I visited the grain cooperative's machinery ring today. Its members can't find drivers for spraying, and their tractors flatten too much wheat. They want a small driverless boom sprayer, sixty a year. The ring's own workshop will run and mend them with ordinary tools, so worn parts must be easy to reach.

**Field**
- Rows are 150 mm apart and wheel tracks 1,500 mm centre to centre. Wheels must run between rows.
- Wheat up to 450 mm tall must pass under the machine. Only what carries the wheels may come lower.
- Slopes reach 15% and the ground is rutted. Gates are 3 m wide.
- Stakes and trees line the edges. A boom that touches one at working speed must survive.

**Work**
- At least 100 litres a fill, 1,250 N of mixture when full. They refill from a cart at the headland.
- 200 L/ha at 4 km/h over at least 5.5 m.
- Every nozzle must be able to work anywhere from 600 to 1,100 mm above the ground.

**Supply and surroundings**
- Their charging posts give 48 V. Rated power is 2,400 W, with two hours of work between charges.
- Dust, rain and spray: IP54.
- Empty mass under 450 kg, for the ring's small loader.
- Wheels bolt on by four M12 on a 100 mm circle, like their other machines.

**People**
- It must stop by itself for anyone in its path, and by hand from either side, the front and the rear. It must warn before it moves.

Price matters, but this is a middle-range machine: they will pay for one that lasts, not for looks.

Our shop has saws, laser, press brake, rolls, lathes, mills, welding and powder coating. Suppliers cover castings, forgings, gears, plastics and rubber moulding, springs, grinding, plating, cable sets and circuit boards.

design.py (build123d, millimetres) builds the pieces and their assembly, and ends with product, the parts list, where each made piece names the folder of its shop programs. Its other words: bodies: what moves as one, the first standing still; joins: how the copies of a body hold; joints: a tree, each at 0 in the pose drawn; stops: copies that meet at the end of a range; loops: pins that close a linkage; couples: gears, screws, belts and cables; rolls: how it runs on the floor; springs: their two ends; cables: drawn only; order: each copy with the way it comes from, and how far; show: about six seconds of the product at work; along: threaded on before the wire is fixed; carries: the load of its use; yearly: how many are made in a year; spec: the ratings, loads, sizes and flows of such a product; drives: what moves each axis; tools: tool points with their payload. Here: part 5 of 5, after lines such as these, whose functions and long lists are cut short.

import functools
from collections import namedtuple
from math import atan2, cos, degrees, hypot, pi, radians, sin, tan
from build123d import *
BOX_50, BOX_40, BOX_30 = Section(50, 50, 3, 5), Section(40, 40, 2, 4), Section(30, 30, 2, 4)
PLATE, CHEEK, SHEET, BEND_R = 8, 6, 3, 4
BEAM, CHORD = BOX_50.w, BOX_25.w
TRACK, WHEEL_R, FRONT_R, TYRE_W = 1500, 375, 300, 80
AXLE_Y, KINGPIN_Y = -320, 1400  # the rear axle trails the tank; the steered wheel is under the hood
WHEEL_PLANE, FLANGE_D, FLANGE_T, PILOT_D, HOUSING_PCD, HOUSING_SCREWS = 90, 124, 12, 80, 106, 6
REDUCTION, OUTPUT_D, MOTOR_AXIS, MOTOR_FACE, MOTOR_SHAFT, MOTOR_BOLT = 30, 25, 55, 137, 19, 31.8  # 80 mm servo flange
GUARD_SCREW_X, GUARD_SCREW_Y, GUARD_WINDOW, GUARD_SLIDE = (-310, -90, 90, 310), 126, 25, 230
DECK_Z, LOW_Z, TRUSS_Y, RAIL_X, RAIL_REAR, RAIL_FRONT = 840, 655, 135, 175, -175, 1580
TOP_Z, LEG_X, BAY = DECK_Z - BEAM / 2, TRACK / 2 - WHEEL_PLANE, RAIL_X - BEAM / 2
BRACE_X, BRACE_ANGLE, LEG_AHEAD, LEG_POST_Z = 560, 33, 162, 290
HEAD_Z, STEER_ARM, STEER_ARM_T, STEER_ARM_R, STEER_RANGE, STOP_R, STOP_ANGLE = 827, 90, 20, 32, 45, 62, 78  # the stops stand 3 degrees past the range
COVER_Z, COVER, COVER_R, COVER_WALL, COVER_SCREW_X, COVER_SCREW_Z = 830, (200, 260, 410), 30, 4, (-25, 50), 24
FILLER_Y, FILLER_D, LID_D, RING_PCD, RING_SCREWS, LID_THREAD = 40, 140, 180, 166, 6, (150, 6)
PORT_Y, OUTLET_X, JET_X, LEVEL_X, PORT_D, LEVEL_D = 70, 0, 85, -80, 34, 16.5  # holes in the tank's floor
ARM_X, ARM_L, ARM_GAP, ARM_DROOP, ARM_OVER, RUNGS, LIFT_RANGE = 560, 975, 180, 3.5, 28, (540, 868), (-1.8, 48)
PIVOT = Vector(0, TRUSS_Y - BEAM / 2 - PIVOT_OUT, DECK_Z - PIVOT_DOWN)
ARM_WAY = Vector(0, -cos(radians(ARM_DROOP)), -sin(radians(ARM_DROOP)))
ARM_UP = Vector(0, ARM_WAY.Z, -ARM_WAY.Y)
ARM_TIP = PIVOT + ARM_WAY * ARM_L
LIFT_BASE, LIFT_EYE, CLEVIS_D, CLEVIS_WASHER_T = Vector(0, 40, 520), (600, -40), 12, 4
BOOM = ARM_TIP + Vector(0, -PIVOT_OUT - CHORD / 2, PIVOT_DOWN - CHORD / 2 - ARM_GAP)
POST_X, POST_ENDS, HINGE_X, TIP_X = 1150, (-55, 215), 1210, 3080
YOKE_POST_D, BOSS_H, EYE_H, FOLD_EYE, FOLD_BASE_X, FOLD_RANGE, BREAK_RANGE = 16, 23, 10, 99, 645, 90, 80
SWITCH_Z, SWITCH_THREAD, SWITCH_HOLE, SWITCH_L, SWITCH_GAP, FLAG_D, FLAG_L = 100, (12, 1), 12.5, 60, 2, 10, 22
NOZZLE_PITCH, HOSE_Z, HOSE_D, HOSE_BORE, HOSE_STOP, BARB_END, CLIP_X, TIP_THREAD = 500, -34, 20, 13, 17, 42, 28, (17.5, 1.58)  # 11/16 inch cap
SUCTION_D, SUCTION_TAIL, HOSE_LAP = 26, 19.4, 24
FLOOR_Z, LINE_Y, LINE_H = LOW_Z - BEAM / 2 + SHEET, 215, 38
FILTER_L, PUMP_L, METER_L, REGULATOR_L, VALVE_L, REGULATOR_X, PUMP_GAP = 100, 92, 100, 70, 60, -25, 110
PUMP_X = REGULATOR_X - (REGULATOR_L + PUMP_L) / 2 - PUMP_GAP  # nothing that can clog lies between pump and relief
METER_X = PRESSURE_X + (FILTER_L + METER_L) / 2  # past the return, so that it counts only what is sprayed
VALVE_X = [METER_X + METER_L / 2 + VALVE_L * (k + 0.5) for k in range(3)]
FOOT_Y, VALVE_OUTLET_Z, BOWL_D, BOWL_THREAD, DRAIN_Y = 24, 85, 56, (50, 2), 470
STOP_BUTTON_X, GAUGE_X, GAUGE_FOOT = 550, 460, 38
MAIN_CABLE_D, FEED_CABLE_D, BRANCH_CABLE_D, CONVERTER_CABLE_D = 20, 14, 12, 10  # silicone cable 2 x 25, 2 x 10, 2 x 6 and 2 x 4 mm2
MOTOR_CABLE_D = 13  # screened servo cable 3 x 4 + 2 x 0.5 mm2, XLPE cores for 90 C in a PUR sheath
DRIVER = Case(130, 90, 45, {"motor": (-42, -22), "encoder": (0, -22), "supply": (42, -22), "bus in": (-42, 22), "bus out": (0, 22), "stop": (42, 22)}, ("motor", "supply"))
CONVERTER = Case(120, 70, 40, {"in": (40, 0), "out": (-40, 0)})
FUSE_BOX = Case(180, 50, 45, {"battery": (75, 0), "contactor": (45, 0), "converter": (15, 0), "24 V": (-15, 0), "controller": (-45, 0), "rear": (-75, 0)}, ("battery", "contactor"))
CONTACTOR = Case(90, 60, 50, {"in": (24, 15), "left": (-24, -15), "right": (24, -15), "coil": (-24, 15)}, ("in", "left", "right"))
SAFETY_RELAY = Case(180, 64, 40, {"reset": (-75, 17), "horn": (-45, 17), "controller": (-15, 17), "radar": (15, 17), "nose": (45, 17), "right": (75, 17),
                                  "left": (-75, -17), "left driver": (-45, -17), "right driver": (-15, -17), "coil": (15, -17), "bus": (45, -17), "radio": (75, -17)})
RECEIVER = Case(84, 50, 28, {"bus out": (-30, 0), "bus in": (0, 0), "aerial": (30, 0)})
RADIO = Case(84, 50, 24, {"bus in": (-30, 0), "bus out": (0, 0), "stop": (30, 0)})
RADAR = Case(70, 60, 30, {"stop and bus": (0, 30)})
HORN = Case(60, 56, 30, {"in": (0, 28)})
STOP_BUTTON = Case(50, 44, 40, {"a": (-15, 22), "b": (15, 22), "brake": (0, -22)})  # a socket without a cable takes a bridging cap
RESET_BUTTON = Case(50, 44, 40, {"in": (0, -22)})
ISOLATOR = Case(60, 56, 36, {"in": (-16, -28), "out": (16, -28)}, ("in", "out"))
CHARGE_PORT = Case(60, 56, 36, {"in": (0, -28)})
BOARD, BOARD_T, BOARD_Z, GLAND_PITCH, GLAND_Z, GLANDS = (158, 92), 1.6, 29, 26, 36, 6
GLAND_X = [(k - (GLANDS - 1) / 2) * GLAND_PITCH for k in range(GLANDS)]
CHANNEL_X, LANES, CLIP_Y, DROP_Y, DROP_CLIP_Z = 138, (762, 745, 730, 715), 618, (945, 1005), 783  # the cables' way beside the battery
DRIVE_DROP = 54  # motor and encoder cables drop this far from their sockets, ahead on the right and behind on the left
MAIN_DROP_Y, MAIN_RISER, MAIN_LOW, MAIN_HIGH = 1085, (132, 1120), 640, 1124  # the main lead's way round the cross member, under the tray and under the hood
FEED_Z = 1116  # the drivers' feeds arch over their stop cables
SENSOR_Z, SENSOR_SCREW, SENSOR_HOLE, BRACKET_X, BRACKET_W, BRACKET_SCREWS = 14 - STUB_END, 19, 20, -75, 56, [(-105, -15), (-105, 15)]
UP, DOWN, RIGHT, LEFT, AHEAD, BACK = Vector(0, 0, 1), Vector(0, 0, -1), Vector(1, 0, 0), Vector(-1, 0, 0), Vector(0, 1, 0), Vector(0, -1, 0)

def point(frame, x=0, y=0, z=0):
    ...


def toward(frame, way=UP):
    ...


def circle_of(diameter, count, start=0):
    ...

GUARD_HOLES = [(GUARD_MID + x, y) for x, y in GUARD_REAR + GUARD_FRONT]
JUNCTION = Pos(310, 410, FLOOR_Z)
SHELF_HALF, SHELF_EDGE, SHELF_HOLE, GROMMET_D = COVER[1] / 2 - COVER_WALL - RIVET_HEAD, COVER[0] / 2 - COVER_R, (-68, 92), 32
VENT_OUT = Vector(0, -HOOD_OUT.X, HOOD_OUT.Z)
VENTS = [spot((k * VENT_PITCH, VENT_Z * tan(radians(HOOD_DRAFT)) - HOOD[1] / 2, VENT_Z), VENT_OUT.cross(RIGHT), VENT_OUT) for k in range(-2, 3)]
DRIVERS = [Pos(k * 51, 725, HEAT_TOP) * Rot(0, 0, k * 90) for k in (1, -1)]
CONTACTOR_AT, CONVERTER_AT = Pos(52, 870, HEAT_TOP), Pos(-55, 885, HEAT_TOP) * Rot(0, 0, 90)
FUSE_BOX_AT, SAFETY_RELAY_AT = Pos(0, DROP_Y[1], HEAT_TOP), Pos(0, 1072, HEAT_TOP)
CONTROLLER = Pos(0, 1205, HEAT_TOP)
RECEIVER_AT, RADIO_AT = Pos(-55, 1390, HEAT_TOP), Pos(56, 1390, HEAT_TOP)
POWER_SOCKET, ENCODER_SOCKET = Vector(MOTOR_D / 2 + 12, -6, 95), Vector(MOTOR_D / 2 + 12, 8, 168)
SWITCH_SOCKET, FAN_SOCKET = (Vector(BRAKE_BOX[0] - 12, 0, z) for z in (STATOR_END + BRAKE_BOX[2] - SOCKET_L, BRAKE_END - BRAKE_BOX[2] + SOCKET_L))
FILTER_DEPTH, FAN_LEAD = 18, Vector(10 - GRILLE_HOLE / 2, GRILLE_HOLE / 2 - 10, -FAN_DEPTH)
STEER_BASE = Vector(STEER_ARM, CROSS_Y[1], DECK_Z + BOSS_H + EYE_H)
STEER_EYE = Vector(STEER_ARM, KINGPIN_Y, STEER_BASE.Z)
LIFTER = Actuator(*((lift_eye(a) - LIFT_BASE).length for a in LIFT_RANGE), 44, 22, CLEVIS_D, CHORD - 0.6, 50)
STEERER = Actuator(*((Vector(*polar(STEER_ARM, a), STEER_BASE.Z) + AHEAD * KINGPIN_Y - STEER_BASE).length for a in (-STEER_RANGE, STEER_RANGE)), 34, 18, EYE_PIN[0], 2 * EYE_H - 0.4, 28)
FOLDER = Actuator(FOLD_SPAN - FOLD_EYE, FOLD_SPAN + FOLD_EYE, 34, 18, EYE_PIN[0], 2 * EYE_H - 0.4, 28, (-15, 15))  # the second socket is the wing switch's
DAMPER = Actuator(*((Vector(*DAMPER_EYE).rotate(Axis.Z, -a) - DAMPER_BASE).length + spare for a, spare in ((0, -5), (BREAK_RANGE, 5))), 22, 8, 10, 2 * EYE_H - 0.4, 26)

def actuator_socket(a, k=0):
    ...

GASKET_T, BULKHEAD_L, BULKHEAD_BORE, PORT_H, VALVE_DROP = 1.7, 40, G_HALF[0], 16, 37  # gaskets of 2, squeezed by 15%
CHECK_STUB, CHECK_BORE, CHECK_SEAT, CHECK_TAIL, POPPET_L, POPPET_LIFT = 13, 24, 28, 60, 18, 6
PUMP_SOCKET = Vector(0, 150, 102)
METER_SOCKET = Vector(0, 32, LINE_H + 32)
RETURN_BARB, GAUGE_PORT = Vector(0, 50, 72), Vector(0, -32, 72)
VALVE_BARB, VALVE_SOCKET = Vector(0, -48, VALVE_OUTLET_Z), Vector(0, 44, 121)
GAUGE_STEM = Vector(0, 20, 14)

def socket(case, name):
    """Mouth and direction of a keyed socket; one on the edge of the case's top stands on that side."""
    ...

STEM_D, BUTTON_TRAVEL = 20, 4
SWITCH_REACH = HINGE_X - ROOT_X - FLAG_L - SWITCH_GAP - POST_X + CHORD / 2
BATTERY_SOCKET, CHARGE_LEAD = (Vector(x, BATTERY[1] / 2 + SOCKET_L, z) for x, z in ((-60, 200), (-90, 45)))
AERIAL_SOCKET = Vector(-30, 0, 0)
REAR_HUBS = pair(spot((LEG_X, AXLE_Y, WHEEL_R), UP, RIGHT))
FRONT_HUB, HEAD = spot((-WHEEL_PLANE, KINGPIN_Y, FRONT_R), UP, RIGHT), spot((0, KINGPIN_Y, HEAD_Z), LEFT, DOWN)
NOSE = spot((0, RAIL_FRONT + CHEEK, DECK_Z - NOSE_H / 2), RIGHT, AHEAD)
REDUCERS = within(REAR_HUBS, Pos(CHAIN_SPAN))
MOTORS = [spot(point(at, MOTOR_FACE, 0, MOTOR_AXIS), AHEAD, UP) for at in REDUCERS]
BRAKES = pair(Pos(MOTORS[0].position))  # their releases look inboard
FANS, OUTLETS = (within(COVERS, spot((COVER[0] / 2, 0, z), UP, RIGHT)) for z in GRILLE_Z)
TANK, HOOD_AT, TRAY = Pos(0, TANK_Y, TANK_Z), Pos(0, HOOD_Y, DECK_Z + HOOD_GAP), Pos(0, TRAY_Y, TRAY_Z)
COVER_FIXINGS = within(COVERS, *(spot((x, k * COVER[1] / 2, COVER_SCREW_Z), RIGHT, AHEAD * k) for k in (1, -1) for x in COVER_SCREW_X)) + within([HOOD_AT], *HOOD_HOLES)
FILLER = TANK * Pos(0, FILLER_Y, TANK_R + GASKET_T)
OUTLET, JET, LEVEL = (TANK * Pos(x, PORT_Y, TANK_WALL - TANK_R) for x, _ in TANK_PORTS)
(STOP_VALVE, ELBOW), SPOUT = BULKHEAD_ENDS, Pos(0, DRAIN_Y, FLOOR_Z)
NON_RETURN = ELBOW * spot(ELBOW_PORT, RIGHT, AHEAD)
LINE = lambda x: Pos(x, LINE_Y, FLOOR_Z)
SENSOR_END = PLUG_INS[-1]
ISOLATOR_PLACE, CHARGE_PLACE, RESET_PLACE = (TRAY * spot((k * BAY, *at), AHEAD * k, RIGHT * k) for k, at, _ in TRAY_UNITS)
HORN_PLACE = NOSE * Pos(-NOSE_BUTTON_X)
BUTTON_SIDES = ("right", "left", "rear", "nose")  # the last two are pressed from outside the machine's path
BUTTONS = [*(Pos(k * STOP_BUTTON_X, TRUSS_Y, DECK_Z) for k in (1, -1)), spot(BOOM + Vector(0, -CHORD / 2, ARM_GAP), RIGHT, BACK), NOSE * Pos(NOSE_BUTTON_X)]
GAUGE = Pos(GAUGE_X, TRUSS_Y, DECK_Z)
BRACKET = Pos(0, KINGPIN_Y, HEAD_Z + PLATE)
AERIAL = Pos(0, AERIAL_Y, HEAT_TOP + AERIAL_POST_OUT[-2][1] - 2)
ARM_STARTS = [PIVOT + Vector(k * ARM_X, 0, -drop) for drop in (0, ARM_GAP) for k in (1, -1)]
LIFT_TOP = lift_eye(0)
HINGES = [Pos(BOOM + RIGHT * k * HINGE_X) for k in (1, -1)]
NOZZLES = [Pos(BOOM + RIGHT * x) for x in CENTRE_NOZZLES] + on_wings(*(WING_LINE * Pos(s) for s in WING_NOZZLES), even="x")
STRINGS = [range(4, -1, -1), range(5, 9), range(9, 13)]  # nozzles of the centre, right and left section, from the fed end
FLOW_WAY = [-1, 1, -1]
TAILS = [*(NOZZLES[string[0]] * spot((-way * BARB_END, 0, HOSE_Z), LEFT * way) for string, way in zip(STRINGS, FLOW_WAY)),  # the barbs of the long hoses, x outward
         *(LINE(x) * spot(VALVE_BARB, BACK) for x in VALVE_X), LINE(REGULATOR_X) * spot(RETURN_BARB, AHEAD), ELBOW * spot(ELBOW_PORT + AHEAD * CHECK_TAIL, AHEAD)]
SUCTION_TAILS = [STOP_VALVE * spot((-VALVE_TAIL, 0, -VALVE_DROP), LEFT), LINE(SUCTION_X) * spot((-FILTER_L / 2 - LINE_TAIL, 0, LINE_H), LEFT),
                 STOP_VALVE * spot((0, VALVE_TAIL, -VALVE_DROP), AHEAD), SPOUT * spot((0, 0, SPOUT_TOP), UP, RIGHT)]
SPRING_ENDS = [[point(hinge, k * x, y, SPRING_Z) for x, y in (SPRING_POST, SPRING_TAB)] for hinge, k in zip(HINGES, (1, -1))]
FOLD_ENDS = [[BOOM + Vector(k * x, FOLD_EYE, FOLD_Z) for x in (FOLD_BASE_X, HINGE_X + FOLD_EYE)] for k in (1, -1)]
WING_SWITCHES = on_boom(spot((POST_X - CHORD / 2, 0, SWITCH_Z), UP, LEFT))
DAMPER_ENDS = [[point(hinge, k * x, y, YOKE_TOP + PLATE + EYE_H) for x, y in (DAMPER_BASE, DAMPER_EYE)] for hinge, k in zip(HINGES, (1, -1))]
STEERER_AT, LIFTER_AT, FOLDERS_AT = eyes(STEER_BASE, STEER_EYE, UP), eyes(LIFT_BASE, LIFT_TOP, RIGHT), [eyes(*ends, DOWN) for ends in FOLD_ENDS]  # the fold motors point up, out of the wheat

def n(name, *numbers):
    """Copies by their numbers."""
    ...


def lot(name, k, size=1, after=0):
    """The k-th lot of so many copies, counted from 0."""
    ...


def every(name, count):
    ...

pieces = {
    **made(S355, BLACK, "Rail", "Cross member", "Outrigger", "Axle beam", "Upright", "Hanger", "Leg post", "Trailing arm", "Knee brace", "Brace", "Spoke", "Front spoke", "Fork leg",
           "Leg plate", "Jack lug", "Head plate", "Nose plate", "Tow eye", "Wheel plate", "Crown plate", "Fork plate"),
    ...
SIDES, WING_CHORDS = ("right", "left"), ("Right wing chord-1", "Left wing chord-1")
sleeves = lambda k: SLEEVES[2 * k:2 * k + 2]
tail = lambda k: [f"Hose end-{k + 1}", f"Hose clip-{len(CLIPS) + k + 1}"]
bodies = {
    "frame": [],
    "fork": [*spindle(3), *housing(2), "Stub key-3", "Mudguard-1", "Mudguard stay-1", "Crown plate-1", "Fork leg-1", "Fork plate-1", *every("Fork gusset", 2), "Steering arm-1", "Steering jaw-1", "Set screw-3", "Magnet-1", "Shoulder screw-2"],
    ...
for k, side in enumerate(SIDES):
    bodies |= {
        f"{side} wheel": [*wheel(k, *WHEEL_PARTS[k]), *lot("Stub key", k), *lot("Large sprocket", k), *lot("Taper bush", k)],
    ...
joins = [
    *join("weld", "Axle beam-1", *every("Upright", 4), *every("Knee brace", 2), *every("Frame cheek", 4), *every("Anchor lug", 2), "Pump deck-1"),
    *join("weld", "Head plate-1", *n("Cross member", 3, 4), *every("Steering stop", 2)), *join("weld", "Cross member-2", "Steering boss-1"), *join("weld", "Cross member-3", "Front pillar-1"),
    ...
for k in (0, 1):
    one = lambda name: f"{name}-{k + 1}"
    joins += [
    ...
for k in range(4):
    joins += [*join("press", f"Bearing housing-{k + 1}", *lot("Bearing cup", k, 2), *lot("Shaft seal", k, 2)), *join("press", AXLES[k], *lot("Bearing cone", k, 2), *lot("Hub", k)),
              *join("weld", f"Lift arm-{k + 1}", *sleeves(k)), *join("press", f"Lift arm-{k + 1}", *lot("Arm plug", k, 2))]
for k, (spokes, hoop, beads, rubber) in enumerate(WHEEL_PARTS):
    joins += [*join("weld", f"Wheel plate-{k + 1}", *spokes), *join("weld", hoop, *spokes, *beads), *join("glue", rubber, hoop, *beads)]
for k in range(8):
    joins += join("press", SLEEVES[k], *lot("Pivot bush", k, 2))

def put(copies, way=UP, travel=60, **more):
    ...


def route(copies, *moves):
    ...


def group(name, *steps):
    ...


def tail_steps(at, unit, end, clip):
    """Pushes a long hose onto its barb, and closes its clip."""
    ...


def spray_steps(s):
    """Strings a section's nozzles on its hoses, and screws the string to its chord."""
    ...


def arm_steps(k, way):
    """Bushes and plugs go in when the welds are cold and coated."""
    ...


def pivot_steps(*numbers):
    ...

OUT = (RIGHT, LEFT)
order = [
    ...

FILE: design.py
    group("tank", put("Tank-1"),
          *(step for k, x in enumerate((OUTLET_X, JET_X)) for step in (
              *(route(f"{name}-{k + 1}", UP * 100, Vector(-x, FILLER_Y - PORT_Y, 0), UP * 400) for name in ("Bulkhead gasket", "Bulkhead")), put(lot("Bulkhead nut", k), DOWN))),
          route("Agitator jet-1", UP * 100, Vector(-JET_X, FILLER_Y - PORT_Y, 0), UP * 400), route("Level switch-1", UP * 100, Vector(-LEVEL_X, FILLER_Y - PORT_Y, 0), UP * 400), put("Level nut-1", DOWN),
          put(every("Union washer", 2), DOWN, 20), put("Return elbow-1", DOWN), put(["Non-return valve-1", "Poppet-1"], AHEAD, 20), put(["Stop valve-1", "Stop valve plug-1"], DOWN),
          *tail_steps(TAILS[-1], "Non-return valve-1", *tail(len(TAILS) - 1)), *(step for k in (1, 3) for step in tail_steps(SUCTION_TAILS[k - 1], "Stop valve-1", f"Suction hose end-{k}", f"Suction hose clip-{k}")),
          put("Ring gasket-1"), put("Lid ring-1"), put(every("Ring screw", RING_SCREWS)),
          *(route(f"{name}-{k + 1}", DOWN * 15, -Vector(at), UP * 100) for name in ("Ring washer", "Ring nut") for k, at in enumerate(circle_of(RING_PCD, RING_SCREWS)))),
    put("@tank", UP, 200),
    *(step for k in (0, 1) for step in (group(f"strap {k + 1}", put(lot("Tank strap", k)), put(lot("Strap shoe", k, 2), DOWN), put(lot("Strap stud", k, 2), DOWN), put(lot("Strap liner", k), DOWN, 500)), put(f"@strap {k + 1}", UP, 500))),
    put(every("Strap plate", 4), DOWN, 25), put(every("Strap nut", 4), DOWN, 20), put("Fill strainer-1", UP, 200), put("Tank lid-1"),
    *(step for k in (2, 3) for step in (group(f"link {k - 1}", put(lot("Lift arm", k)), put(sleeves(k), RIGHT), *arm_steps(k, -OUT[k - 2])), put(f"@link {k - 1}", ARM_WAY, 100))),
    group("ladder", put("Ladder strut-1"), put(every("Ladder lug", 2), -ARM_UP), put(every("Rung", 2), ARM_UP), put(every("Lift arm", 2), ARM_UP),
          put(sleeves(0), RIGHT), put(sleeves(1), LEFT), *arm_steps(0, LEFT), *arm_steps(1, RIGHT)),
    put("@ladder", ARM_WAY, 100), *pivot_steps(1, 3, 5, 7),
    put(["Lift actuator-1", "Lift rod-1"], DOWN, 100), put(every("Clevis pin", 2), RIGHT), put(every("Clevis washer", 2), LEFT, 25), put(every("Clevis nut", 2), LEFT, 25),
    group("centre section", put("Lower chord-1"), put(every("Boom upright", 2)), put("Upper chord-1"), put(every("Inner diagonal", 2) + every("Outer diagonal", 2), BACK), put(every("End post", 2), BACK),
          put(every("Boom cheek", 4) + every("Actuator lug", 2), AHEAD), put(every("Fold jaw", 2)), put(lot("Hinge lug", 0, 2), RIGHT), put(lot("Hinge lug", 1, 2), LEFT),
          put(n("Post plug", 1, 3), DOWN, 20), put(n("Post plug", 2, 4), UP, 20), *spray_steps(0),
          *(step for k, out in enumerate(OUT) for step in (put(lot("Wing switch", k), -out, 40), put(lot("Switch nut", k), out, 15))),
          put(n("Rivet nut", 15, 16), BACK, 20), put(["Stop station-3", "Stop button-3"], BACK), put(n("Frame screw", 15, 16), BACK, 80)),
    put("@centre section", BACK, 120), *pivot_steps(2, 4, 6, 8),
]
for k, (side, out) in enumerate(zip(SIDES, OUT)):  # each weldment is coated between its last weld and its first bush or plug
    low, high = 2 * k + 1, 2 * k + 2
    order += [
        group(f"{side} yoke", put(lot("Fold lever", k)), put(lot("Lever boss", k) + lot("Stop post", k)), put(lot("Yoke post", k, 2)), put(lot("Yoke plate", k)),
              put(n("Yoke bush", low), DOWN, 20), put(n("Yoke bush", high), UP, 20), put(lot("Wing buffer", k))),
        put(f"@{side} yoke", out, 150),
        group(f"{side} wing", put(lot("Root post", k)), put(lot("Switch flag", k), -out), put(n("Hinge sleeve", low), DOWN), put(n("Hinge sleeve", high)), put(WING_CHORDS[k], out), put(lot("Wing strut", k)), put(lot("Wing stay", k)),
              put(lot("Spring tab", k), AHEAD), put(lot("Damper boss", k)), put(n("Wing bush", low), DOWN, 20), put(n("Wing bush", high), UP, 20), put(lot("Tip plug", k), toward(NOZZLES[STRINGS[1 + k][0]], out), 20), *spray_steps(1 + k)),
        put(f"@{side} wing", out * cos(radians(20)) + BACK * sin(radians(20)), 150), put(lot("Hinge pin", k), UP, 280), put(lot("Pin washer", k, after=8), DOWN, 30), put(lot("Pin nut", k, after=8), DOWN, 30),
        put(lot("Wing spring", k), AHEAD + out), put(lot("Fold actuator", k) + lot("Fold rod", k), AHEAD, 100), put(lot("Shoulder screw", k, 2, 2), UP, 50), put(lot("Eye washer", k), DOWN, 20), put(lot("Eye nut", k), DOWN, 20),
        put(lot("Wing damper", k) + lot("Damper rod", k)), put(lot("Damper screw", k, 2), UP, 50), put(lot("Jam nut", k, after=2), DOWN, 12),
        put(lot("Chain guard", k), BACK, GUARD_SLIDE), put(lot("Guard screw", k, len(GUARD_HOLES)), -out, 70), put(lot("Window plug", k), BACK, 10),
        put(lot("Drive cover", k), UP, 420), put(lot("Filter fan", k) + lot("Outlet filter", k), out, 70), put(lot("Release handle", k), -out, 30),
    ]
order += [group("hood", put("Hood-1"), put(every("Vent plug", len(VENTS)), VENT_OUT, 15)), put("@hood", UP, 320),
          *(put(lot(name, k, 2), toward(at), 30) for k, at in enumerate(COVER_FIXINGS[::2]) for name in ("Cover washer", "Cover screw"))]


def hinge(name, on, moves, at, axis, span=None, **more):
    return {"name": name, "type": "hinge", "on": on, "moves": moves, "at": at, "axis": axis, **({"range": list(span)} if span else {}), **more}


def ram(name, on, pushes, unit, base, eye, axis, case=None):
    """The two joints and the closing pin of an actuator or damper between two bodies."""
    drawn, case = (eye - base).length, case or f"{name} actuator"
    return ([hinge(f"{case} swing", on, case, base, axis),
             {"name": f"{name} stroke", "type": "slide", "on": case, "moves": f"{name} rod", "at": eye, "axis": (eye - base).normalized(), "range": [unit.shortest - drawn, unit.longest - drawn]}],
            {"between": [f"{name} rod", pushes], "at": eye, "axis": axis})


rams = [ram("steering", "frame", "fork", STEERER, STEER_BASE, STEER_EYE, UP), ram("lift", "frame", "ladder", LIFTER, LIFT_BASE, LIFT_TOP, RIGHT),
        *(ram(f"{side} fold", "boom", f"{side} yoke", FOLDER, *FOLD_ENDS[k], UP) for k, side in enumerate(SIDES)),
        *(ram(f"{side} damper", f"{side} yoke", f"{side} wing", DAMPER, *DAMPER_ENDS[k], UP, f"{side} damper") for k, side in enumerate(SIDES))]
joints = [
    hinge("steer", "frame", "fork", HEAD.position, UP, (-STEER_RANGE, STEER_RANGE)),
    hinge("front wheel", "fork", "front wheel", (0, KINGPIN_Y, FRONT_R), LEFT),
    hinge("lift", "frame", "ladder", PIVOT, LEFT, LIFT_RANGE),
    hinge("boom level", "ladder", "boom", ARM_TIP, RIGHT),
    hinge("stop valve", "frame", "stop valve", STOP_VALVE.position, DOWN, (-90, 90), holds_by=["Stop valve plug-1", "Stop valve-1"]),  # shut, spray, drain
    hinge("isolator", "frame", "isolator", point(ISOLATOR_PLACE, z=ISOLATOR.height), RIGHT, (0, 90), holds_by=["Isolator knob-1", "Isolator-1"]),
    {"name": "lid", "type": "screw", "on": "frame", "moves": "lid", "at": FILLER.position, "axis": UP, "pitch": LID_THREAD[1], "range": [0, 900], "comes_out": True},
    {"name": "non-return valve", "type": "slide", "on": "frame", "moves": "poppet", "at": point(NON_RETURN, z=CHECK_SEAT), "axis": BACK, "range": [0, POPPET_LIFT], "holds_by": "load"},
    {"name": "reset", "type": "slide", "on": "frame", "moves": "reset button", "at": point(RESET_PLACE, z=RESET_BUTTON.height), "axis": RIGHT, "range": [0, BUTTON_TRAVEL], "holds_by": "hand"},
]
loops, couples, drives, stops, springs = [loop for _, loop in rams], [], [], [], []
for k, side in enumerate(SIDES):
    one, fold_axis = (lambda name: f"{name}-{k + 1}"), (UP, DOWN)[k]
    joints += [
        hinge(f"{side} wheel", "frame", f"{side} wheel", point(REAR_HUBS[k], z=WHEEL_PLANE), LEFT),
        hinge(f"{side} reducer", "frame", f"{side} reducer", REDUCERS[k].position, LEFT),
        hinge(f"{side} motor", "frame", f"{side} rotor", MOTORS[k].position, UP),
        hinge(f"{side} link", "frame", f"{side} link", ARM_STARTS[2 + k], LEFT),
        hinge(f"{side} fold", "boom", f"{side} yoke", HINGES[k].position, fold_axis, (0, FOLD_RANGE)),
        hinge(f"{side} breakaway", f"{side} yoke", f"{side} wing", HINGES[k].position, -fold_axis, (0, BREAK_RANGE)),
    ]
    loops += [{"between": [f"{side} link", "boom"], "at": ARM_STARTS[2 + k] + ARM_WAY * ARM_L, "axis": RIGHT}]
    # The teeth give exactly 3 to 1; the chain is drawn as three smooth bands with the rollers of its free strands
    couples += [{"follows": f"{side} reducer", "drive": f"{side} wheel", "between": [one("Small sprocket"), one("Large sprocket")], "belt": one("Chain")},
                {"follows": f"{side} motor", "drive": f"{side} reducer", "ratio": REDUCTION, "between": [one("Reducer input"), one("Reducer output")], "unit": True}]
    # Wheel: 3.2 N m x 30 x 3 at 88%, 4.7 km/h; the drivers' limit sets the peak, so that the nose stays down. Fold: 1000 N on a lever of 99.
    drives += [{"joint": f"{side} wheel", "by": [one("Motor stator"), one("Motor rotor")], "rated": 250, "peak": 300, "speed": 200, "brake": True},
               {"joint": f"{side} fold", "by": [one("Fold actuator"), one("Fold rod")], "rated": 95, "peak": 120, "speed": 8, "brake": True}]
    stops += [{"joint": f"{side} breakaway", "at": at, "between": [WING_CHORDS[k], post]} for at, post in ((0, one("Wing buffer")), (BREAK_RANGE, f"Yoke post-{2 * k + 2}"))]
    springs += [{"copy": one("Wing spring"), "from": [f"{side} yoke", SPRING_ENDS[k][0]], "to": [f"{side} wing", SPRING_ENDS[k][1]]}]
joints += [joint for two, _ in rams for joint in two]
joints += [{"name": f"{side} stop button", "type": "slide", "on": "boom" if side == "rear" else "frame", "moves": f"{side} button", "at": point(at, z=STOP_BUTTON.height), "axis": toward(at, DOWN),
            "range": [0, BUTTON_TRAVEL], "holds_by": lot("Stop button", k) + lot("Stop station", k)} for k, (side, at) in enumerate(zip(BUTTON_SIDES, BUTTONS))]
# Steering: 1500 N on a lever of 90, 60 at full lock. The four actuators have no brake: their screws or worms lock
# Lift: 4500 N gives 1250 N m at the bottom and 770 at the top, where the boom asks 500 and 360; one rating stands for the whole range
drives += [{"joint": "steer", "by": ["Steering actuator-1", "Steering rod-1"], "rated": 90, "peak": 135, "speed": 10, "brake": True},
           {"joint": "lift", "by": ["Lift actuator-1", "Lift rod-1"], "rated": 770, "peak": 920, "speed": 2.5, "brake": True}]


# ================================================================ Cables and hoses
# Past the clips in the tray they are tied every 200 to the tubes that they follow; the ties aren't drawn
def cable(d, *way, finish="black rubber"):
    """Straight runs between corners, which are bent to three diameters. The corner after a body's name is a wide, free loop that leads onto that body."""
    body, places = "frame", []
    for step in way:
        if isinstance(step, str):
            body = step
        else:
            places.append((body, Vector(step)))
    runs = [b - a for (_, a), (_, b) in zip(places, places[1:])]
    ways = [run.normalized() for run in runs]
    points = [[*places[0], ways[0]]]
    for k, ((left, _), (body, at)) in enumerate(zip(places, places[1:-1])):
        reach = max(3.05 * d * tan(radians(ways[k].get_angle(ways[k + 1])) / 2), 0 if body == left else min(runs[k].length, runs[k + 1].length) / 2)
        points += [[left, at - ways[k] * reach, ways[k]], [body, at + ways[k + 1] * reach, ways[k + 1]]]
    return {"d": d, "finish": finish, "through": [*points, [*places[-1], ways[-1]]]}


def mouth(frame, case, name):
    return point(frame, *socket(case, name)[0])


def moved(at, x=None, y=None, z=None):
    return Vector(*(old if new is None else new for old, new in zip(at, (x, y, z))))


def legs(at, *moves):
    """A point, and those that follow from it as one coordinate after another changes."""
    return [at, *legs(moved(at, **moves[0]), *moves[1:])] if moves else [at]


def arch(d, a, b, level):
    """Between two sockets that look up."""
    return cable(d, a, moved(a, z=level), moved(b, z=level), b)


def terminal(box, k, side=1):
    """The board's plug behind the k-th gland."""
    return point(box, GLAND_X[k], side * BOARD[1] / 2, GLAND_Z)


def to_controller(k, socket_at, level):
    return cable(6, *legs(terminal(CONTROLLER, k), {"y": 1342}, {"z": level}), moved(socket_at, z=level), socket_at)


def on_arm(k, x, reach, over, drop=0):
    """Beside the right (k = 0) or left (k = 1) lift arm, or the link below it."""
    return PIVOT + OUT[k] * x + ARM_WAY * reach + ARM_UP * over + DOWN * drop


def on_truss(k, x, y, z):
    return BOOM + OUT[k] * x + Vector(0, y, z)


def to_the_leg(k, start, lane, beside):
    """Down beside the battery, back through its tray at the height 'lane', and out under the brace."""
    side, under = OUT[k].X, TOP_Z - (BOX_40.h + MOTOR_CABLE_D + 1) / 2 - (LANES[0] - lane) / 1.2
    brace = lambda y: Vector(side * (BRACE_X + beside - (y - TRUSS_Y - BEAM / 2) * tan(radians(BRACE_ANGLE))), y, under)
    return [*legs(moved(start, x=side * CHANNEL_X), {"z": lane}, {"y": 570}), brace(500), brace(240)]


def drive_cable(k, d, name, motor_socket, lane, beside):
    """It rises into the cover close to the leg plate, inboard of the tyre."""
    start, end, side = mouth(DRIVERS[k], DRIVER, name), point(MOTORS[k], *motor_socket), OUT[k].X
    over, up = Vector(side * (CHANNEL_X - 6), start.Y + side * DRIVE_DROP, 1102), Vector(side * (TRACK / 2 + SHELF_HOLE[0] - 6 - beside), AXLE_Y + SHELF_HOLE[1], COVER_Z - 44)
    return cable(d, start, moved(start, z=over.Z), over, *to_the_leg(k, over, lane, beside)[1:], Vector(side * 590, 200 + beside, lane + 8), moved(up, y=180 - beside, z=lane + 8), moved(up, y=-60), up,
                 *legs(moved(up, z=COVER_Z + 60), {"y": up.Y - beside, "z": COVER_Z + 150}, {"x": end.X, "z": end.Z - 70}, {"z": end.Z}), end)


def button_cable(k):
    start, end = mouth(SAFETY_RELAY_AT, SAFETY_RELAY, SIDES[k]), mouth(BUTTONS[k], STOP_BUTTON, "ab"[k])
    beside = Vector(OUT[k].X * 104, start.Y - 30, 1070)
    return cable(5, start, moved(start, z=beside.Z), beside, moved(beside, y=DROP_Y[0]), *to_the_leg(k, moved(beside, y=DROP_Y[0]), LANES[2], -28),
                 *legs(Vector(OUT[k].X * 490, 205, 740), {"z": end.Z}, {"x": end.X}), end)

def boom_button_cable(k):
    """From a stop button on the frame along the top of the arm to the one on the boom."""
    start, end = mouth(BUTTONS[k], STOP_BUTTON, "ba"[k]), mouth(BUTTONS[2], STOP_BUTTON, "ba"[k])
    return cable(5, *legs(start, {"y": 200}, {"z": 895}, {"x": OUT[k].X * 502}, {"y": 110}), on_arm(k, 502, 0, 26), "ladder", on_arm(k, 510, 90, 23), on_arm(k, ARM_X, 170, 23), on_arm(k, ARM_X, RUNGS[1], 23),
                 on_arm(k, 505, RUNGS[1] + 50, 23), "boom", on_arm(k, 480, ARM_L, 10), on_truss(k, 420, 26, ARM_GAP + 16), on_truss(k, 360, 0, ARM_GAP + 16), on_truss(k, 110, 0, ARM_GAP + 16), moved(end, x=OUT[k].X * 55, z=end.Z + 35), moved(end, z=end.Z + 35), end)


def release_cable(k):
    """From a stop button on the frame under the trailing arm to the switch of the brake's hand release."""
    start, end, side = mouth(BUTTONS[k], STOP_BUTTON, "brake"), point(BRAKES[k], *SWITCH_SOCKET), OUT[k].X
    return cable(5, *legs(start, {"y": 88}, {"x": side * 596}, {"y": 40, "z": 830}, {"y": -10}, {"x": side * (TRACK / 2 + SHELF_HOLE[0] + 3), "y": -80, "z": 810}, {"y": AXLE_Y + SHELF_HOLE[1] + 9},
                          {"z": COVER_Z + 50}, {"x": end.X, "y": AXLE_Y + 70, "z": 980}, {"y": end.Y, "z": end.Z - 50}), end)


def fan_cable(k):
    """Long enough for the cover to be lifted off."""
    start, end = point(BRAKES[k], *FAN_SOCKET), point(FANS[k], *FAN_LEAD)
    return cable(4, *legs(start, {"z": start.Z + 16}, {"y": end.Y - OUT[k].X * 50}, {"z": end.Z}, {"y": end.Y}), end)


def wing_switch_cable(k):
    start, end = point(WING_SWITCHES[k], z=SWITCH_L - SWITCH_REACH), point(FOLDERS_AT[k][0], *actuator_socket(FOLDER, 1))
    return cable(4, "boom", start, on_truss(k, 1085, 0, SWITCH_Z), on_truss(k, 1085, 0, 15), on_truss(k, 820, 0, 15), on_truss(k, 790, 45, 15), on_truss(k, 790, 45, -58), f"{SIDES[k]} fold actuator", moved(end, z=BOOM.Z - 58), end)


def fold_cable(k, *from_box):
    """Under the upper arm; it meets both pivots along their axes, so that lifting only twists it."""
    end = point(FOLDERS_AT[k][0], *actuator_socket(FOLDER))
    return cable(7, *from_box, on_arm(k, 410, 0, 0), "ladder", on_arm(k, 505, 0, 0), on_arm(k, 505, 90, -25), on_arm(k, ARM_X, 170, -25), on_arm(k, ARM_X, ARM_L - 160, -25), on_arm(k, 635, ARM_L - 90, -25),
                 "boom", on_arm(k, 635, ARM_L, 0), on_arm(k, 760, ARM_L, 0), on_truss(k, 760, 45, -88), f"{SIDES[k]} fold actuator", moved(end, z=BOOM.Z - 88), end)


def under_link(k):
    """A hose from the lower pivot's axis along the link, and out under the fold actuator."""
    link = lambda x, reach: on_arm(k, x, reach, -31, ARM_GAP)
    return [f"{SIDES[k]} link", on_arm(k, 495, 0, 0, ARM_GAP), link(505, 150), link(ARM_X, 260), link(ARM_X, ARM_L - 300), "boom", on_truss(k, 800, 170, -35), on_truss(k, 950, 130, -122)]


def inlet(s):
    """The last straight before a section's first nozzle."""
    return [point(NOZZLES[STRINGS[s][0]], -FLOW_WAY[s] * x, 0, HOSE_Z) for x in (BARB_END + 64, BARB_END)]


fuse = lambda name: mouth(FUSE_BOX_AT, FUSE_BOX, name)
contactor = lambda name: mouth(CONTACTOR_AT, CONTACTOR, name)
relay = lambda name: mouth(SAFETY_RELAY_AT, SAFETY_RELAY, name)
driver = lambda k, name: mouth(DRIVERS[k], DRIVER, name)
receiver = lambda name: mouth(RECEIVER_AT, RECEIVER, name)
front, rear = (lambda k: terminal(JUNCTION, k)), (lambda k: terminal(JUNCTION, k, -1))
valve = lambda k, at=VALVE_BARB: point(LINE(VALVE_X[k]), *at)
ISOLATOR_IN, LIFT_SOCKET, PUMP_LEAD = mouth(ISOLATOR_PLACE, ISOLATOR, "in"), point(LIFTER_AT[0], *actuator_socket(LIFTER)), point(LINE(PUMP_X), *PUMP_SOCKET)
STEER_SOCKET, METER_LEAD, SUCTION_BARB = point(STEERER_AT[0], *actuator_socket(STEERER)), point(LINE(METER_X), *METER_SOCKET), SUCTION_TAILS[1].position
ELBOW_BARB, CENTRE_INLET = TAILS[-1].position, TAILS[0].position
CHARGE_IN, RESET_IN = mouth(CHARGE_PLACE, CHARGE_PORT, "in"), mouth(RESET_PLACE, RESET_BUTTON, "in")


def to_the_nose(name, x, end):
    """From the safety relay past the aerial, and down behind the nose plate, clear of the fork."""
    return cable(6, *legs(relay(name), {"z": 1112}, {"x": x, "y": 1300}, {"y": 1430}, {"y": 1560, "z": 1020}, {"z": 722}, {"x": end.X, "y": end.Y}), end)


# Rails
#   48 V, 62 A, 72 A for seconds: battery with its own 80 A fuse, isolator, fuse box (80 A), contactor, all in 2 x 25 mm2 (bears 98 A);
#     from there through 40 A fuses and 2 x 10 mm2 (bears 57 A) to the two wheel drivers (25 A each, 30 A peak). All these leads end in 100 A plugs.
#     From the fuse box through a 20 A fuse and 2 x 4 mm2 (bears 33 A) to the converter.
#     The charging socket reaches the battery's protection board by 2 x 6 mm2 (bears 42 A) and a 30 A fuse in the battery.
#   24 V, 25 A: converter, which limits its own current, by 2 x 6 mm2 (bears 42 A) to the fuse box. This cable and those above are silicone; the ratings hold for cores at 90 C in air of 50 C.
#     10 A to the controller board (5 x 1 mm2, PUR), which takes the steering's share back through one pole of the box's relay;
#     20 A through the other pole to the valve board (4 x 2.5 mm2, PUR, a core to each 12 A pole of J3). Both poles are insulated from the frame.
#     Behind the boards' fuses, PUR cable: 2 x 1.5 mm2 to the pump (10 A fuse), 2 x 1 mm2 with a CAN pair to each actuator (7.5 A fuse at most).
#   3.3 V, and 5 V for the pump's gate: step-down modules on the boards. What hangs on 24 V there bears 60 V; the suppressors clamp at 42.
# Loads and inputs
#   Wheel motors and their 24 V brakes: outputs of the wheel drivers, servo cable 3 x 4 + 2 x 0.5 mm2 (bears 29 A). Encoders: the drivers' inputs, screened, 8 x 0.14 mm2.
#     Each driver holds its phases to the motor's rated 21 A rms, allows 25 A (300 N m at the wheel) for ten seconds, and cuts a short circuit.
#     The brakes' current (0.5 A each) and both torque-off inputs come only from the safety relay's contacts, by a cable to each driver's stop socket.
#     Each cover's fan (0.25 A) is plugged into its brake's terminal box, and runs while the drive is enabled.
#   Steering actuator (3 A), receiver with the angle sensor, radio, the wheel drivers' logic: 24 V and CAN from the controller board, J6, J1, J5 and J3.
#   Lift (5 A) and fold actuators (2 A each): 24 V and CAN from the valve board, J5, J11 and J12; their drivers are built in and their screws or worms lock.
#     Each wing switch feeds the input of its fold actuator. When a spread wing leaves its switch, forward or rearward, the controller stops the machine.
#   Pump (7.5 A): a pulsed 100 A transistor of the valve board, J1, which starts it softly and holds the dose by flow and speed.
#   Section valves (0.25 A each): its transistors at J8 to J10. Level, pressure, flow: its inputs J2, J6 and J7.
#   Four stop buttons, the switches of both brake releases, radio stop and the controller's two watchdog relays (J4): in series on both channels of the safety relay,
#     which feeds the brakes, the contactor's coil and, by plain copper from J4 to J2 of the controller board, the coil of the fuse box's relay.
#   When it drops, the brakes, the wheel drivers, the four actuators, the pump and the valves lose their supply: the brakes close, the actuators lock and the valves spring shut.
#   Reset button and horn (0.2 A): the relay's own input and output. After a stop or power-on it stays open until the button is pressed and let go, and start is
#     given by radio; before it closes, it sounds and flashes for three seconds. Before every other move from rest the controller calls for that warning by CAN.
#   Radar: supply, CAN and two channels in one cable of 8 x 0.25 mm2, to an input of the relay apart from that chain. Its field is a corridor as wide as the boom,
#     spread or folded, and 1 to 3 m long with the speed. A trip drops the outputs until a new start. While the handset's hold-to-run switch is held,
#     the relay mutes the radar and nothing else, and the machine is backed or steered clear at 0.3 m/s.
cables = [
    # 48 V
    cable(MAIN_CABLE_D, *legs(point(TRAY, *BATTERY_SOCKET) + UP * SHEET, {"y": MAIN_DROP_Y}, {"z": MAIN_LOW}, {"y": ISOLATOR_IN.Y}, {"x": ISOLATOR_IN.X}), ISOLATOR_IN),
    cable(MAIN_CABLE_D, *legs(mouth(ISOLATOR_PLACE, ISOLATOR, "out"), {"z": MAIN_LOW}), (*MAIN_RISER, MAIN_LOW), (*MAIN_RISER, MAIN_HIGH), moved(fuse("battery"), z=MAIN_HIGH), fuse("battery")),
    cable(BRANCH_CABLE_D, *legs(point(TRAY, *CHARGE_LEAD) + UP * SHEET, {"y": 1060}, {"z": 665}), moved(CHARGE_IN, z=665), CHARGE_IN),
    arch(MAIN_CABLE_D, fuse("contactor"), contactor("in"), MAIN_HIGH),
    arch(FEED_CABLE_D, contactor("right"), driver(0, "supply"), FEED_Z),
    cable(FEED_CABLE_D, *legs(contactor("left"), {"z": FEED_Z}, {"x": 0, "y": 760}), moved(driver(1, "supply"), z=FEED_Z), driver(1, "supply")),
    arch(CONVERTER_CABLE_D, fuse("converter"), mouth(CONVERTER_AT, CONVERTER, "in"), 1090),
    *(drive_cable(k, MOTOR_CABLE_D, "motor", POWER_SOCKET, LANES[k], 0) for k in (0, 1)),
    *(drive_cable(k, 6, "encoder", ENCODER_SOCKET, LANES[1 - k], -14) for k in (0, 1)),
    # 24 V
    arch(BRANCH_CABLE_D, mouth(CONVERTER_AT, CONVERTER, "out"), fuse("24 V"), 1108),
    to_controller(1, fuse("controller"), 1124),
    cable(10, *legs(fuse("rear"), {"z": 1095}, {"x": -CHANNEL_X}, {"z": LANES[3]}, {"y": 585}, {"x": front(2).X, "z": front(2).Z}), front(2)),
    # Stop circuit
    arch(5, relay("coil"), contactor("coil"), 1124), arch(5, relay("radio"), mouth(RADIO_AT, RADIO, "stop"), 1090), to_controller(3, relay("controller"), 1075),
    cable(6, *legs(relay("right driver"), {"z": 1078}, {"x": 0, "y": DROP_Y[1]}, {"y": 815}), moved(driver(0, "stop"), z=1078), driver(0, "stop")),
    cable(6, *legs(relay("left driver"), {"z": 1078}, {"x": -30, "y": DROP_Y[1]}, {"y": 815}, {"x": -46, "y": 775}, {"y": 715}), moved(driver(1, "stop"), z=1078), driver(1, "stop")),
    *map(button_cable, (0, 1)), *map(boom_button_cable, (0, 1)),
    to_the_nose("nose", 104, mouth(BUTTONS[3], STOP_BUTTON, "b")), to_the_nose("radar", 80, mouth(NOSE, RADAR, "stop and bus")), to_the_nose("horn", -104, mouth(HORN_PLACE, HORN, "in")),
    cable(5, *legs(relay("reset"), {"z": 1060}, {"x": -CHANNEL_X}, {"z": 685}, {"y": RESET_IN.Y}, {"x": RESET_IN.X}), RESET_IN),
    *map(release_cable, (0, 1)), *map(fan_cable, (0, 1)), *map(wing_switch_cable, (0, 1)),
    # Bus, forward
    to_controller(0, receiver("bus in"), 1060), to_controller(4, mouth(RADIO_AT, RADIO, "bus in"), 1060), arch(5, mouth(RADIO_AT, RADIO, "bus out"), relay("bus"), 1124),
    cable(5, *legs(receiver("bus out"), {"z": 1055}, {"x": -128}, {"z": 950}, {"x": 0, "y": KINGPIN_Y}), point(BRACKET, z=SENSOR_Z + 14)),
    cable(4, *legs(point(AERIAL, *AERIAL_SOCKET), {"z": 1010}, {"y": 1425}, {"z": 1048}), moved(receiver("aerial"), z=1048), receiver("aerial")),
    cable(7, *legs(terminal(CONTROLLER, 5), {"y": 1345}, {"x": 128}, {"z": 962}), "steering actuator", moved(STEER_SOCKET, z=962), STEER_SOCKET),
    # Bus, rearward
    to_controller(2, driver(1, "bus in"), 1124), arch(6, driver(1, "bus out"), driver(0, "bus in"), 1078),
    cable(6, *legs(driver(0, "bus out"), {"z": 1078}, {"x": 50, "y": 800}, {"x": CHANNEL_X - 14}, {"z": LANES[3]}, {"x": CHANNEL_X, "y": 720}, {"y": 585}, {"x": front(3).X, "z": front(3).Z + 20}, {"y": 560, "z": front(3).Z}), front(3)),
    # From the junction box
    cable(8, *legs(front(0), {"y": 552}, {"x": 190}, {"x": 120, "y": 516}, {"x": PUMP_LEAD.X}, {"y": 440, "z": 770}), moved(PUMP_LEAD, z=770), PUMP_LEAD),
    cable(4, *legs(front(1), {"y": 542}, {"z": 715}, {"y": 445}, {"x": 200, "y": 430}, {"x": 60, "y": 420, "z": 660}, {"x": LEVEL_X}, {"y": 380, "z": 810}, {"y": LEVEL.position.Y}), point(LEVEL, z=-20)),
    cable(7, *legs(front(4), {"y": 550}, {"z": 615}, {"x": 180, "y": 110}), LIFT_BASE + RIGHT * 180, "lift actuator", LIFT_BASE + RIGHT * 90, moved(LIFT_SOCKET, x=70), LIFT_SOCKET),
    cable(5, *legs(front(5), {"y": 545}, {"x": 470}, {"y": LINE_Y, "z": SENSOR_END.position.Z}), point(SENSOR_END, z=50)),
    cable(5, *legs(rear(0), {"y": 278}, {"x": METER_LEAD.X}, {"z": METER_LEAD.Z}), METER_LEAD),
    *(cable(5, *legs(rear(1 + k), {"y": 277}), moved(valve(k, VALVE_SOCKET), y=277), valve(k, VALVE_SOCKET)) for k in range(3)),
    fold_cable(0, *legs(rear(5), {"y": 272}, {"x": 440, "z": 740}, {"x": 410, "y": 100})),
    fold_cable(1, *legs(rear(4), {"y": 258}, {"x": 500, "z": 700}, {"y": 105}, {"x": 440, "y": 105, "z": 645}, {"x": 90}, {"x": 35, "y": 75}, {"x": -35}, {"x": -90, "y": 105}, {"x": -410})),
    # Hoses: suction, drain, return, gauge; right wing, left wing, centre section
    cable(SUCTION_D, *legs(SUCTION_TAILS[0].position, {"x": -270}, {"x": -420, "y": 376, "z": SUCTION_BARB.Z}, {"x": -600}), moved(SUCTION_BARB, x=-600), SUCTION_BARB),
    cable(SUCTION_D, *legs(SUCTION_TAILS[2].position, {"y": DRAIN_Y}), SUCTION_TAILS[3].position),
    cable(HOSE_D, *legs(point(LINE(REGULATOR_X), *RETURN_BARB), {"y": 515}), moved(ELBOW_BARB, y=515), ELBOW_BARB),
    cable(5, *legs(point(LINE(REGULATOR_X), *GAUGE_PORT), {"y": 166}, {"z": 775}, {"x": GAUGE_X, "y": 175}, {"z": DECK_Z + GAUGE_STEM.Z}), point(GAUGE, *GAUGE_STEM)),
    cable(HOSE_D, *legs(valve(0), {"y": 135}), on_arm(0, 255, -24, -30), "ladder", on_arm(0, 295, 24, 30), on_arm(0, ARM_X, RUNGS[0], 38), "boom", on_arm(0, 810, ARM_L, 0), on_truss(0, 1040, 42, 195),
          "right wing", on_truss(0, HINGE_X, 0, 280), on_truss(0, 1320, -34, 235), on_truss(0, 1320, -34, -22), *inlet(1), finish="#e4e2d4 rubber"),
    cable(HOSE_D, *legs(valve(1), {"y": 96}, {"x": 200, "z": 685}, {"x": -280}), *under_link(1), on_truss(1, 1080, 40, -80), "left wing", on_truss(1, HINGE_X, 0, -105), *inlet(2)),
    cable(HOSE_D, *legs(valve(2), {"y": 80}), *under_link(0), on_truss(0, 1106, 125, -65), *inlet(0)),
]

product = {
    "name": "Driverless three-wheel boom sprayer",
    "yearly": 60,
    "pieces": pieces,
    "bodies": bodies,
    "joins": joins,
    "joints": joints,
    "loops": loops,
    "couples": couples,
    "stops": stops,
    "springs": springs,
    "drives": drives,
    "rolls": {"along": AHEAD, "wheels": [["right wheel", "Tyre-1"], ["left wheel", "Tyre-2"], ["front wheel", "Front tyre-1"]]},
    "tools": [{"on": "Lower chord-1", "at": BOOM, "payload_kg": 2}],
    "carries": [{"on": ["Tank pad-1", "Tank pad-2"], "newtons": 1250}],  # 115 litres of a heavy mixture
    "cables": cables,
    "order": order,
    "show": [
        {"move": {"roll": 1400}, "seconds": 1.5, "steady": True},
        {"move": {"lift": 45, "steer": 35}, "seconds": 1},
        {"move": {"right fold": 90, "left fold": 90, "steer": -35}, "seconds": 1.5},
        {"move": {"right fold": 0, "left fold": 0, "steer": 0}, "seconds": 1.5},
        {"move": {"lift": 0, "roll": 2400}, "seconds": 1.5},
    ],
    "spec": {
        "grams": 320000,
        "volts": 48, "watts": 2400, "ip": 54, "run_hours": 2,
        "mates": [["Hub-1", "PCD 100"]],
        "loads": [{"in": "Tank-1", "bar": 0.05}],  # vented: the head of its water
        "flows": [
            {"of": "water", "bar": 0.05, "in": point(OUTLET, z=3), "out": point(STOP_VALVE, -56, 0, -VALVE_DROP), "open": {"stop valve": 0}, "shut": {"stop valve": -90}, "bore": 12},
            {"of": "water", "bar": 0.05, "in": point(OUTLET, z=3), "out": point(STOP_VALVE, 0, 56, -VALVE_DROP), "open": {"stop valve": 90}, "shut": {"stop valve": 0}, "bore": 12},
            {"of": "water", "bar": 5, "in": SUCTION_BARB + RIGHT * 4, "out": valve(2) + AHEAD * 4, "bore": 8},
            {"of": "water", "bar": 5, "in": ELBOW_BARB + BACK * 4, "out": point(JET, z=-20), "open": {"non-return valve": POPPET_LIFT}, "shut": {"non-return valve": 0}, "bore": 5},
            {"of": "water", "bar": 5, "in": CENTRE_INLET + LEFT * 4, "out": point(NOZZLES[0], z=HOSE_Z - 34), "bore": 6},
        ],
    },
}
